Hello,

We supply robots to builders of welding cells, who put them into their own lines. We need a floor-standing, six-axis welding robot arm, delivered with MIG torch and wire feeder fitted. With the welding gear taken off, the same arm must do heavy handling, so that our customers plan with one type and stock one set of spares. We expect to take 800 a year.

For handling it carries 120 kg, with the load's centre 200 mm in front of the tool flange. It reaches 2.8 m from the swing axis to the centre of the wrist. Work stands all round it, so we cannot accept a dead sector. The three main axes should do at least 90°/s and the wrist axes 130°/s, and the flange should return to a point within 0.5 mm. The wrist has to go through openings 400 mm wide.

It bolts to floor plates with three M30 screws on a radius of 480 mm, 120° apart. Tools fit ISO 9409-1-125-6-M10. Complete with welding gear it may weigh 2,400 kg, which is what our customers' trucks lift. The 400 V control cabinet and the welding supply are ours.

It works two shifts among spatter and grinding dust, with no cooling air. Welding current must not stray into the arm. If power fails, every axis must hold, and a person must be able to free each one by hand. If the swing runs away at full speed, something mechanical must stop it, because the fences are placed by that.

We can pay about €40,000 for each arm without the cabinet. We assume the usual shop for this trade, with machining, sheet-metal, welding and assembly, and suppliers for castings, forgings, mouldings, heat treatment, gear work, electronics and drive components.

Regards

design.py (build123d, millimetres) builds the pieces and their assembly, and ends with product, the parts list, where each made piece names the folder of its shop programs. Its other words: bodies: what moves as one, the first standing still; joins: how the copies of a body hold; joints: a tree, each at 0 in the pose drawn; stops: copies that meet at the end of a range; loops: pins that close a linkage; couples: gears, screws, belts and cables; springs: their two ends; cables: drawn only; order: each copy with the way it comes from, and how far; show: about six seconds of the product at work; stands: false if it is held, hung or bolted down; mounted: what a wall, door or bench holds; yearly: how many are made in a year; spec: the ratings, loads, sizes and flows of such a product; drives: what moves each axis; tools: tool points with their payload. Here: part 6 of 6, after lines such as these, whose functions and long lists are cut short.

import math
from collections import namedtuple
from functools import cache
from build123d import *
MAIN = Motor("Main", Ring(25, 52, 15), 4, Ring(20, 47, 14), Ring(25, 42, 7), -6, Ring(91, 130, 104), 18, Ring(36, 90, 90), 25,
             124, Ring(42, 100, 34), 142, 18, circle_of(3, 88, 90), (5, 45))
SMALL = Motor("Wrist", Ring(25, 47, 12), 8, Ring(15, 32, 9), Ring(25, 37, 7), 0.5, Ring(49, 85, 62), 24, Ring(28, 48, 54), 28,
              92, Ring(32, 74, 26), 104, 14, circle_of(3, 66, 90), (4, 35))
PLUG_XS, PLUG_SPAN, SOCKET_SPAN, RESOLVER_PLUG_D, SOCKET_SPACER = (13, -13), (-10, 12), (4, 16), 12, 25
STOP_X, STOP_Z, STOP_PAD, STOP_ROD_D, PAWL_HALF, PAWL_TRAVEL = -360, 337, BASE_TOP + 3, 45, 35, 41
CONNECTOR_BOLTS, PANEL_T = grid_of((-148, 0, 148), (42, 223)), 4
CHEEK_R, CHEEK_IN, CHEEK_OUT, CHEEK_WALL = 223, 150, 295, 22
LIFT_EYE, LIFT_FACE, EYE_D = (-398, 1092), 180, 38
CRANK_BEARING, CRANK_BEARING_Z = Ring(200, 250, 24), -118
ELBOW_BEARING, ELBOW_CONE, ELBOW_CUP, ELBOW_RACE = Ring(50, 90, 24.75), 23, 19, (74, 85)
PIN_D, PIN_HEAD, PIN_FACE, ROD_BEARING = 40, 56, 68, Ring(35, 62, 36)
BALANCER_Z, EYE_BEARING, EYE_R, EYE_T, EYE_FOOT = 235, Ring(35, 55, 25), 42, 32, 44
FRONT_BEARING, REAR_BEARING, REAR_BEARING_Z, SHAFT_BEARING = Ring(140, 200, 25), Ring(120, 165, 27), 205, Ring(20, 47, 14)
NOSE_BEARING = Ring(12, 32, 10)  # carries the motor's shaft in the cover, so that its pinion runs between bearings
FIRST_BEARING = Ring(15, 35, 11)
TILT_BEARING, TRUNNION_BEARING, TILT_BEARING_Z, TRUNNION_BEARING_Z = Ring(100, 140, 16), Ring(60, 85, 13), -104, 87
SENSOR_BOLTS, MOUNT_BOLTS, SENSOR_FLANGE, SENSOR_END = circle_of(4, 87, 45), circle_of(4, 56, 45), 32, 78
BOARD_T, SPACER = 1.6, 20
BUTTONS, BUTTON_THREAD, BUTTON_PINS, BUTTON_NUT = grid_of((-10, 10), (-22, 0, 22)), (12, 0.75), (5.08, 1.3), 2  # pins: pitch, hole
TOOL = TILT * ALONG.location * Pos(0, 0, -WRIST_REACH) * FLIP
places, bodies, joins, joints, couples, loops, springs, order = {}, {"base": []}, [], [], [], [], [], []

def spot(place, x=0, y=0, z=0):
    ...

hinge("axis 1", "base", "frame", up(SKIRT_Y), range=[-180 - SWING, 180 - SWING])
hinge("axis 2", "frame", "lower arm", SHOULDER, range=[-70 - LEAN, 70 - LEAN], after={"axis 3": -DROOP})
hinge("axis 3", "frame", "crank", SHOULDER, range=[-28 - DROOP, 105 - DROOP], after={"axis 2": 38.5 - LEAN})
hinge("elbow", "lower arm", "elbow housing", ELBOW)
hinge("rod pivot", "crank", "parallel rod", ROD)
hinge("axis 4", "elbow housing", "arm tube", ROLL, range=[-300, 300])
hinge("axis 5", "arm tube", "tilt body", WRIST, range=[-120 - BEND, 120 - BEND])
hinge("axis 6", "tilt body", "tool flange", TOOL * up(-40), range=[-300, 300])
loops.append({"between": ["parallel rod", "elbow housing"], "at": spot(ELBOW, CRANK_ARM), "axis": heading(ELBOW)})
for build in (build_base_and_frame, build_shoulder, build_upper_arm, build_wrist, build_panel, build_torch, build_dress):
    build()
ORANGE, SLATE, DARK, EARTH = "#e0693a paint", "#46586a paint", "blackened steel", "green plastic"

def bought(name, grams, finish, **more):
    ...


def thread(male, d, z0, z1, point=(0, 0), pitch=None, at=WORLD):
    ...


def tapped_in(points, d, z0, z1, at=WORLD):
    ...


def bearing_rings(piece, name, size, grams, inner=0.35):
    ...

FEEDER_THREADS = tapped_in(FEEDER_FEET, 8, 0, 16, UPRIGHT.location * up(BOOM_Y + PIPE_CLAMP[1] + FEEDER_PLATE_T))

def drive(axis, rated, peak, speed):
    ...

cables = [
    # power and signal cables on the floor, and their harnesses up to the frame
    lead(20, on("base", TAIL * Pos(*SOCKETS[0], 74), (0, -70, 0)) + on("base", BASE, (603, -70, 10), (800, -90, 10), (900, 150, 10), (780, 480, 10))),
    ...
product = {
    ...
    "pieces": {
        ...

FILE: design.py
        "Boom cap": bought("rubber end cap for 42 tube", 20, "black rubber", material="rubber NBR"),
        "Tool washer": {"bought": "ISO7089 M10"},
        "Bracket washer": {"bought": "ISO7089 M10", "finish": "zinc steel"},
        "Oil plug": bought("sealing screw plug M12", 14, "steel", threads=[thread(True, 12, 0, -12)]),
        "Buffer": bought("conical rubber buffer 30x24 with M8 stud", 25, ORANGE, material="rubber NR", threads=[thread(True, 8, 0, -10)]),
        "Tall buffer": bought("conical rubber buffer 30x42 with M8 stud", 32, ORANGE, material="rubber NR", threads=[thread(True, 8, 0, -10)]),
        "Stop sleeve": bought("flanged rubber bush 45x60x10", 19, "black rubber", material="rubber NR"),
        "Stop washer": bought("large washer 13.5x56x5", 90, "zinc steel"),
        "Extender washer": bought("hardened washer ISO 7092 17x28x2.5", 8, DARK),
        "Rod wiper": bought("rod wiper seal 70x80x7", 15, "black rubber", material="rubber NBR"),
        "Motor socket": bought("keyed socket for a 4+2-way power plug, 40 A 500 V, and a round 8-way signal plug", 24, "grey plastic"),
        "Wrist motor socket": bought("keyed socket for a 4+2-way power plug, 15 A 500 V, and a round 8-way signal plug", 14, "grey plastic"),
        "Motor plug": bought("keyed latching 4+2-way power plug, 40 A 500 V", 16, "grey plastic"),
        "Wrist motor plug": bought("keyed latching 4+2-way power plug, 15 A 500 V", 5, "grey plastic"),
        "Resolver plug": bought("round keyed latching 8-way signal plug, 2 A 30 V", 4, "black plastic"),
        "Socket": bought("keyed bulkhead socket size 16 B, 40 A 500 V", 260, "aluminium"),
        "Plug": bought("keyed hooded plug size 16 B, 40 A 500 V", 420, "grey paint"),
        "Arm connector block": bought("keyed plug-in connector block, 4 modules, 40 A 500 V", 55, "grey plastic"),
        "Frame connector block": bought("keyed plug-in connector block, 6 modules, 40 A 500 V", 80, "grey plastic"),
        "Battery": bought("NiCd battery pack 7.2 V 1 Ah with fuse", 150, "black plastic"),
        "Spacer": bought("hexagon spacer M3x20", 4, "brass", threads=[thread(True, 3, 0, -PANEL_T), thread(False, 3, SPACER, SPACER - 6)]),
        "Socket spacer": bought("hexagon spacer M3x25", 5, "brass", threads=[thread(True, 3, 0, -8), thread(False, 3, SOCKET_SPACER, SOCKET_SPACER - 6)]),
        "Brake button": bought("sealed panel push button 12 mm, IP67, 36 V 2 A, with solder pins", 9, "steel", threads=[thread(True, 12, -PANEL_T, 8, pitch=BUTTON_THREAD[1])]),
        "Button nut": bought("panel nut M12x0.75", 1, "steel", threads=[thread(False, 12, 0, BUTTON_NUT, pitch=BUTTON_THREAD[1])]),
        "Sensor flange": bought("torch collision sensor 24 V", 280, "#b3402a paint"),
        "Collision sensor": bought("torch collision sensor 24 V", 620, DARK, threads=tapped_in(MOUNT_BOLTS, 6, SENSOR_END, SENSOR_END - 11)),
        "Torch body": bought("MIG robot torch 350 A, 22 degree neck", 520, "black plastic"),
        "Torch nut": bought("MIG robot torch 350 A, 22 degree neck", 50, "black plastic"),
        "Torch neck": bought("MIG robot torch 350 A, 22 degree neck", 150, "black paint"),
        "Gas nozzle": bought("MIG robot torch 350 A, 22 degree neck", 170, "copper"),
        "Pipe clamp": bought("pipe clamp half DIN 3015-2 for 42 tube", 175, "aluminium", material="aluminium"),
        "Wire feeder": bought("four-roll wire feeder 42 V", 7500, "#23272c paint", threads=FEEDER_THREADS),
        "Hose clamp": bought("hose support ring 52 with foot", 520, "aluminium"),
        "Holder foot": bought("sprung hose holder 52", 650, "aluminium", threads=tapped_in([LIFT_EYE], 12, CHEEK_IN + 4, CHEEK_IN + 26)),
        "Holder spring": bought("sprung hose holder 52", 800, "grey paint"),
        "Holder ring": bought("sprung hose holder 52", 700, "aluminium"),
        "Holder washer": bought("large washer 13.5x56x5", 90, "zinc steel"),
        "Anchor screw": bought("socket head foundation screw M30, 8.8, 180 long", 1200, "zinc steel"),
        "Anchor washer": bought("hardened washer 31x56x4", 54, "zinc steel"),
        **bearing_rings("Main front bearing", "ball bearing 6205", MAIN.front, 130),
        **bearing_rings("Main rear bearing", "ball bearing 6204", MAIN.rear, 110),
        **bearing_rings("Wrist front bearing", "ball bearing 6005", SMALL.front, 80),
        **bearing_rings("Wrist rear bearing", "ball bearing 6002", SMALL.rear, 30),
        **bearing_rings("Crank bearing", "sealed ball bearing 61840", CRANK_BEARING, 2700),
        **bearing_rings("Rod bearing", "sealed double-row roller bearing SL04 5007", ROD_BEARING, 450),
        **bearing_rings("Elbow bearing", "taper roller bearing 32210", ELBOW_BEARING, 610, inner=0.66),
        **bearing_rings("Eye bearing", "sealed spherical plain bearing GE35ES-2RS", EYE_BEARING, 230),
        **bearing_rings("Front bearing", "crossed roller bearing RB14025", FRONT_BEARING, 2600),
        **bearing_rings("Rear bearing", "cylindrical roller bearing NCF2924", REAR_BEARING, 1730),
        **bearing_rings("Shaft bearing", "cylindrical roller bearing NJ204", SHAFT_BEARING, 110),
        **bearing_rings("Nose bearing", "ball bearing 6201", NOSE_BEARING, 37),
        **bearing_rings("First bearing", "cylindrical roller bearing NJ202", FIRST_BEARING, 50),
        **bearing_rings("Tilt bearing", "sealed crossed roller bearing RB10016", TILT_BEARING, 830),
        **bearing_rings("Trunnion bearing", "sealed ball bearing 61912", TRUNNION_BEARING, 200),
        **{piece: {"bought": piece.replace("Screw", "ISO4762"), "finish": DARK} for piece in places if piece.startswith("Screw")},
    },
    "bodies": bodies,
    "joins": joins,
    "joints": joints,
    "loops": loops,
    "couples": couples,
    "springs": springs,
    "stops": [{"joint": "stop pawl", "at": way * PAWL_TRAVEL, "between": ["Stop pawl-1", f"Stop sleeve-{k}"]} for k, way in ((1, 1), (3, -1))],
    # 17 and 5.5 Nm motors (51 and 14 at peak), 85% through a reducer, 97% a spur stage; the roll gears limit the peak of axis 4
    # The rod takes the upper arm's moment to axis 3, where the counterweight cancels the level arm: 2,510 Nm at most with payload, 2,780 with its centre 225 beyond the flange
    # Weight and payload ask 6,200 Nm of axis 2 at most, of which the balancers leave 1,200 at most to the drive
    "drives": [drive(1, 2300, 6900, 100), drive(2, 2780, 8300, 100), drive(3, 2780, 8300, 100),
               drive(4, 880, 1800, 210), drive(5, 595, 1500, 150), drive(6, 370, 930, 210)],
    "tools": [{"on": "Tool flange-1", "at": spot(TOOL), "payload_kg": 120}],
    # Rails, all fused in the control cabinet, whose two-channel stop chain opens the contactors of drives and brakes:
    #   drives 1 to 4, 400 V, 12 A (36 A peak, 1.5 mm2, 40 A motor plugs); drives 5 and 6, 400 V, 4 A (10 A peak, 0.5 mm2, 15 A motor plugs):
    #     power plug, power harness, connector blocks, power leads
    #   brakes, 24 V, 5 A: power harness, brake board (a release button, two diodes and a 33 V suppressor each), power leads
    #   logic, 24 V, 0.3 A: signal plug, signal harness, measuring board (own fuse; 12, 5 and 3.3 V), which excites and reads the six resolvers through
    #     their own leads; 7.2 V battery for the turn counters
    #   thermistors, 2.5 V from the cabinet's thermistor relay, which opens the stop chain: signal harness, measuring board (all six in series),
    #     fourth pair of each resolver lead
    #   protective earth: power plug, lugs on connector plate and base; frame's connector block, lugs on frame and panel, and a lead on to the lower arm;
    #     the arm's two blocks, lugs on roll cover and motor cover; a core of each power lead, lug on that motor's shield
    #   welding, 350 A, with wire, gas and 42 V for the feeder, from the welding supply: hose, feeder, torch lead; the collision sensor's contact returns in them
    "cables": cables,
    "order": order,
    "show": [{"move": {"axis 1": 25, "axis 2": 42, "axis 3": 18, "axis 4": 20, "axis 5": 15, "axis 6": -60}, "seconds": 1.5},
             {"move": {"axis 1": -20, "axis 2": 74, "axis 3": 26, "axis 4": -25, "axis 5": -5, "axis 6": 60}, "seconds": 3, "steady": True},
             {"move": {"axis 1": -10, "axis 2": 45, "axis 3": 0, "axis 4": 40, "axis 5": -45, "axis 6": 0}, "seconds": 1.2},
             {"move": {"axis 1": 0, "axis 2": 0, "axis 3": 0, "axis 4": 0, "axis 5": 0, "axis 6": 0}, "seconds": 1.3}],
    "stands": False,
    "mounted": ["Base-1", "Anchor screw-1", "Anchor screw-2", "Anchor screw-3"],
    # 2,010 kg of manipulator, and an estimated 35 kg of welding equipment
    "spec": {"grams": 2045000, "mates": [["Tool flange-1", "PCD 125"]]},
}
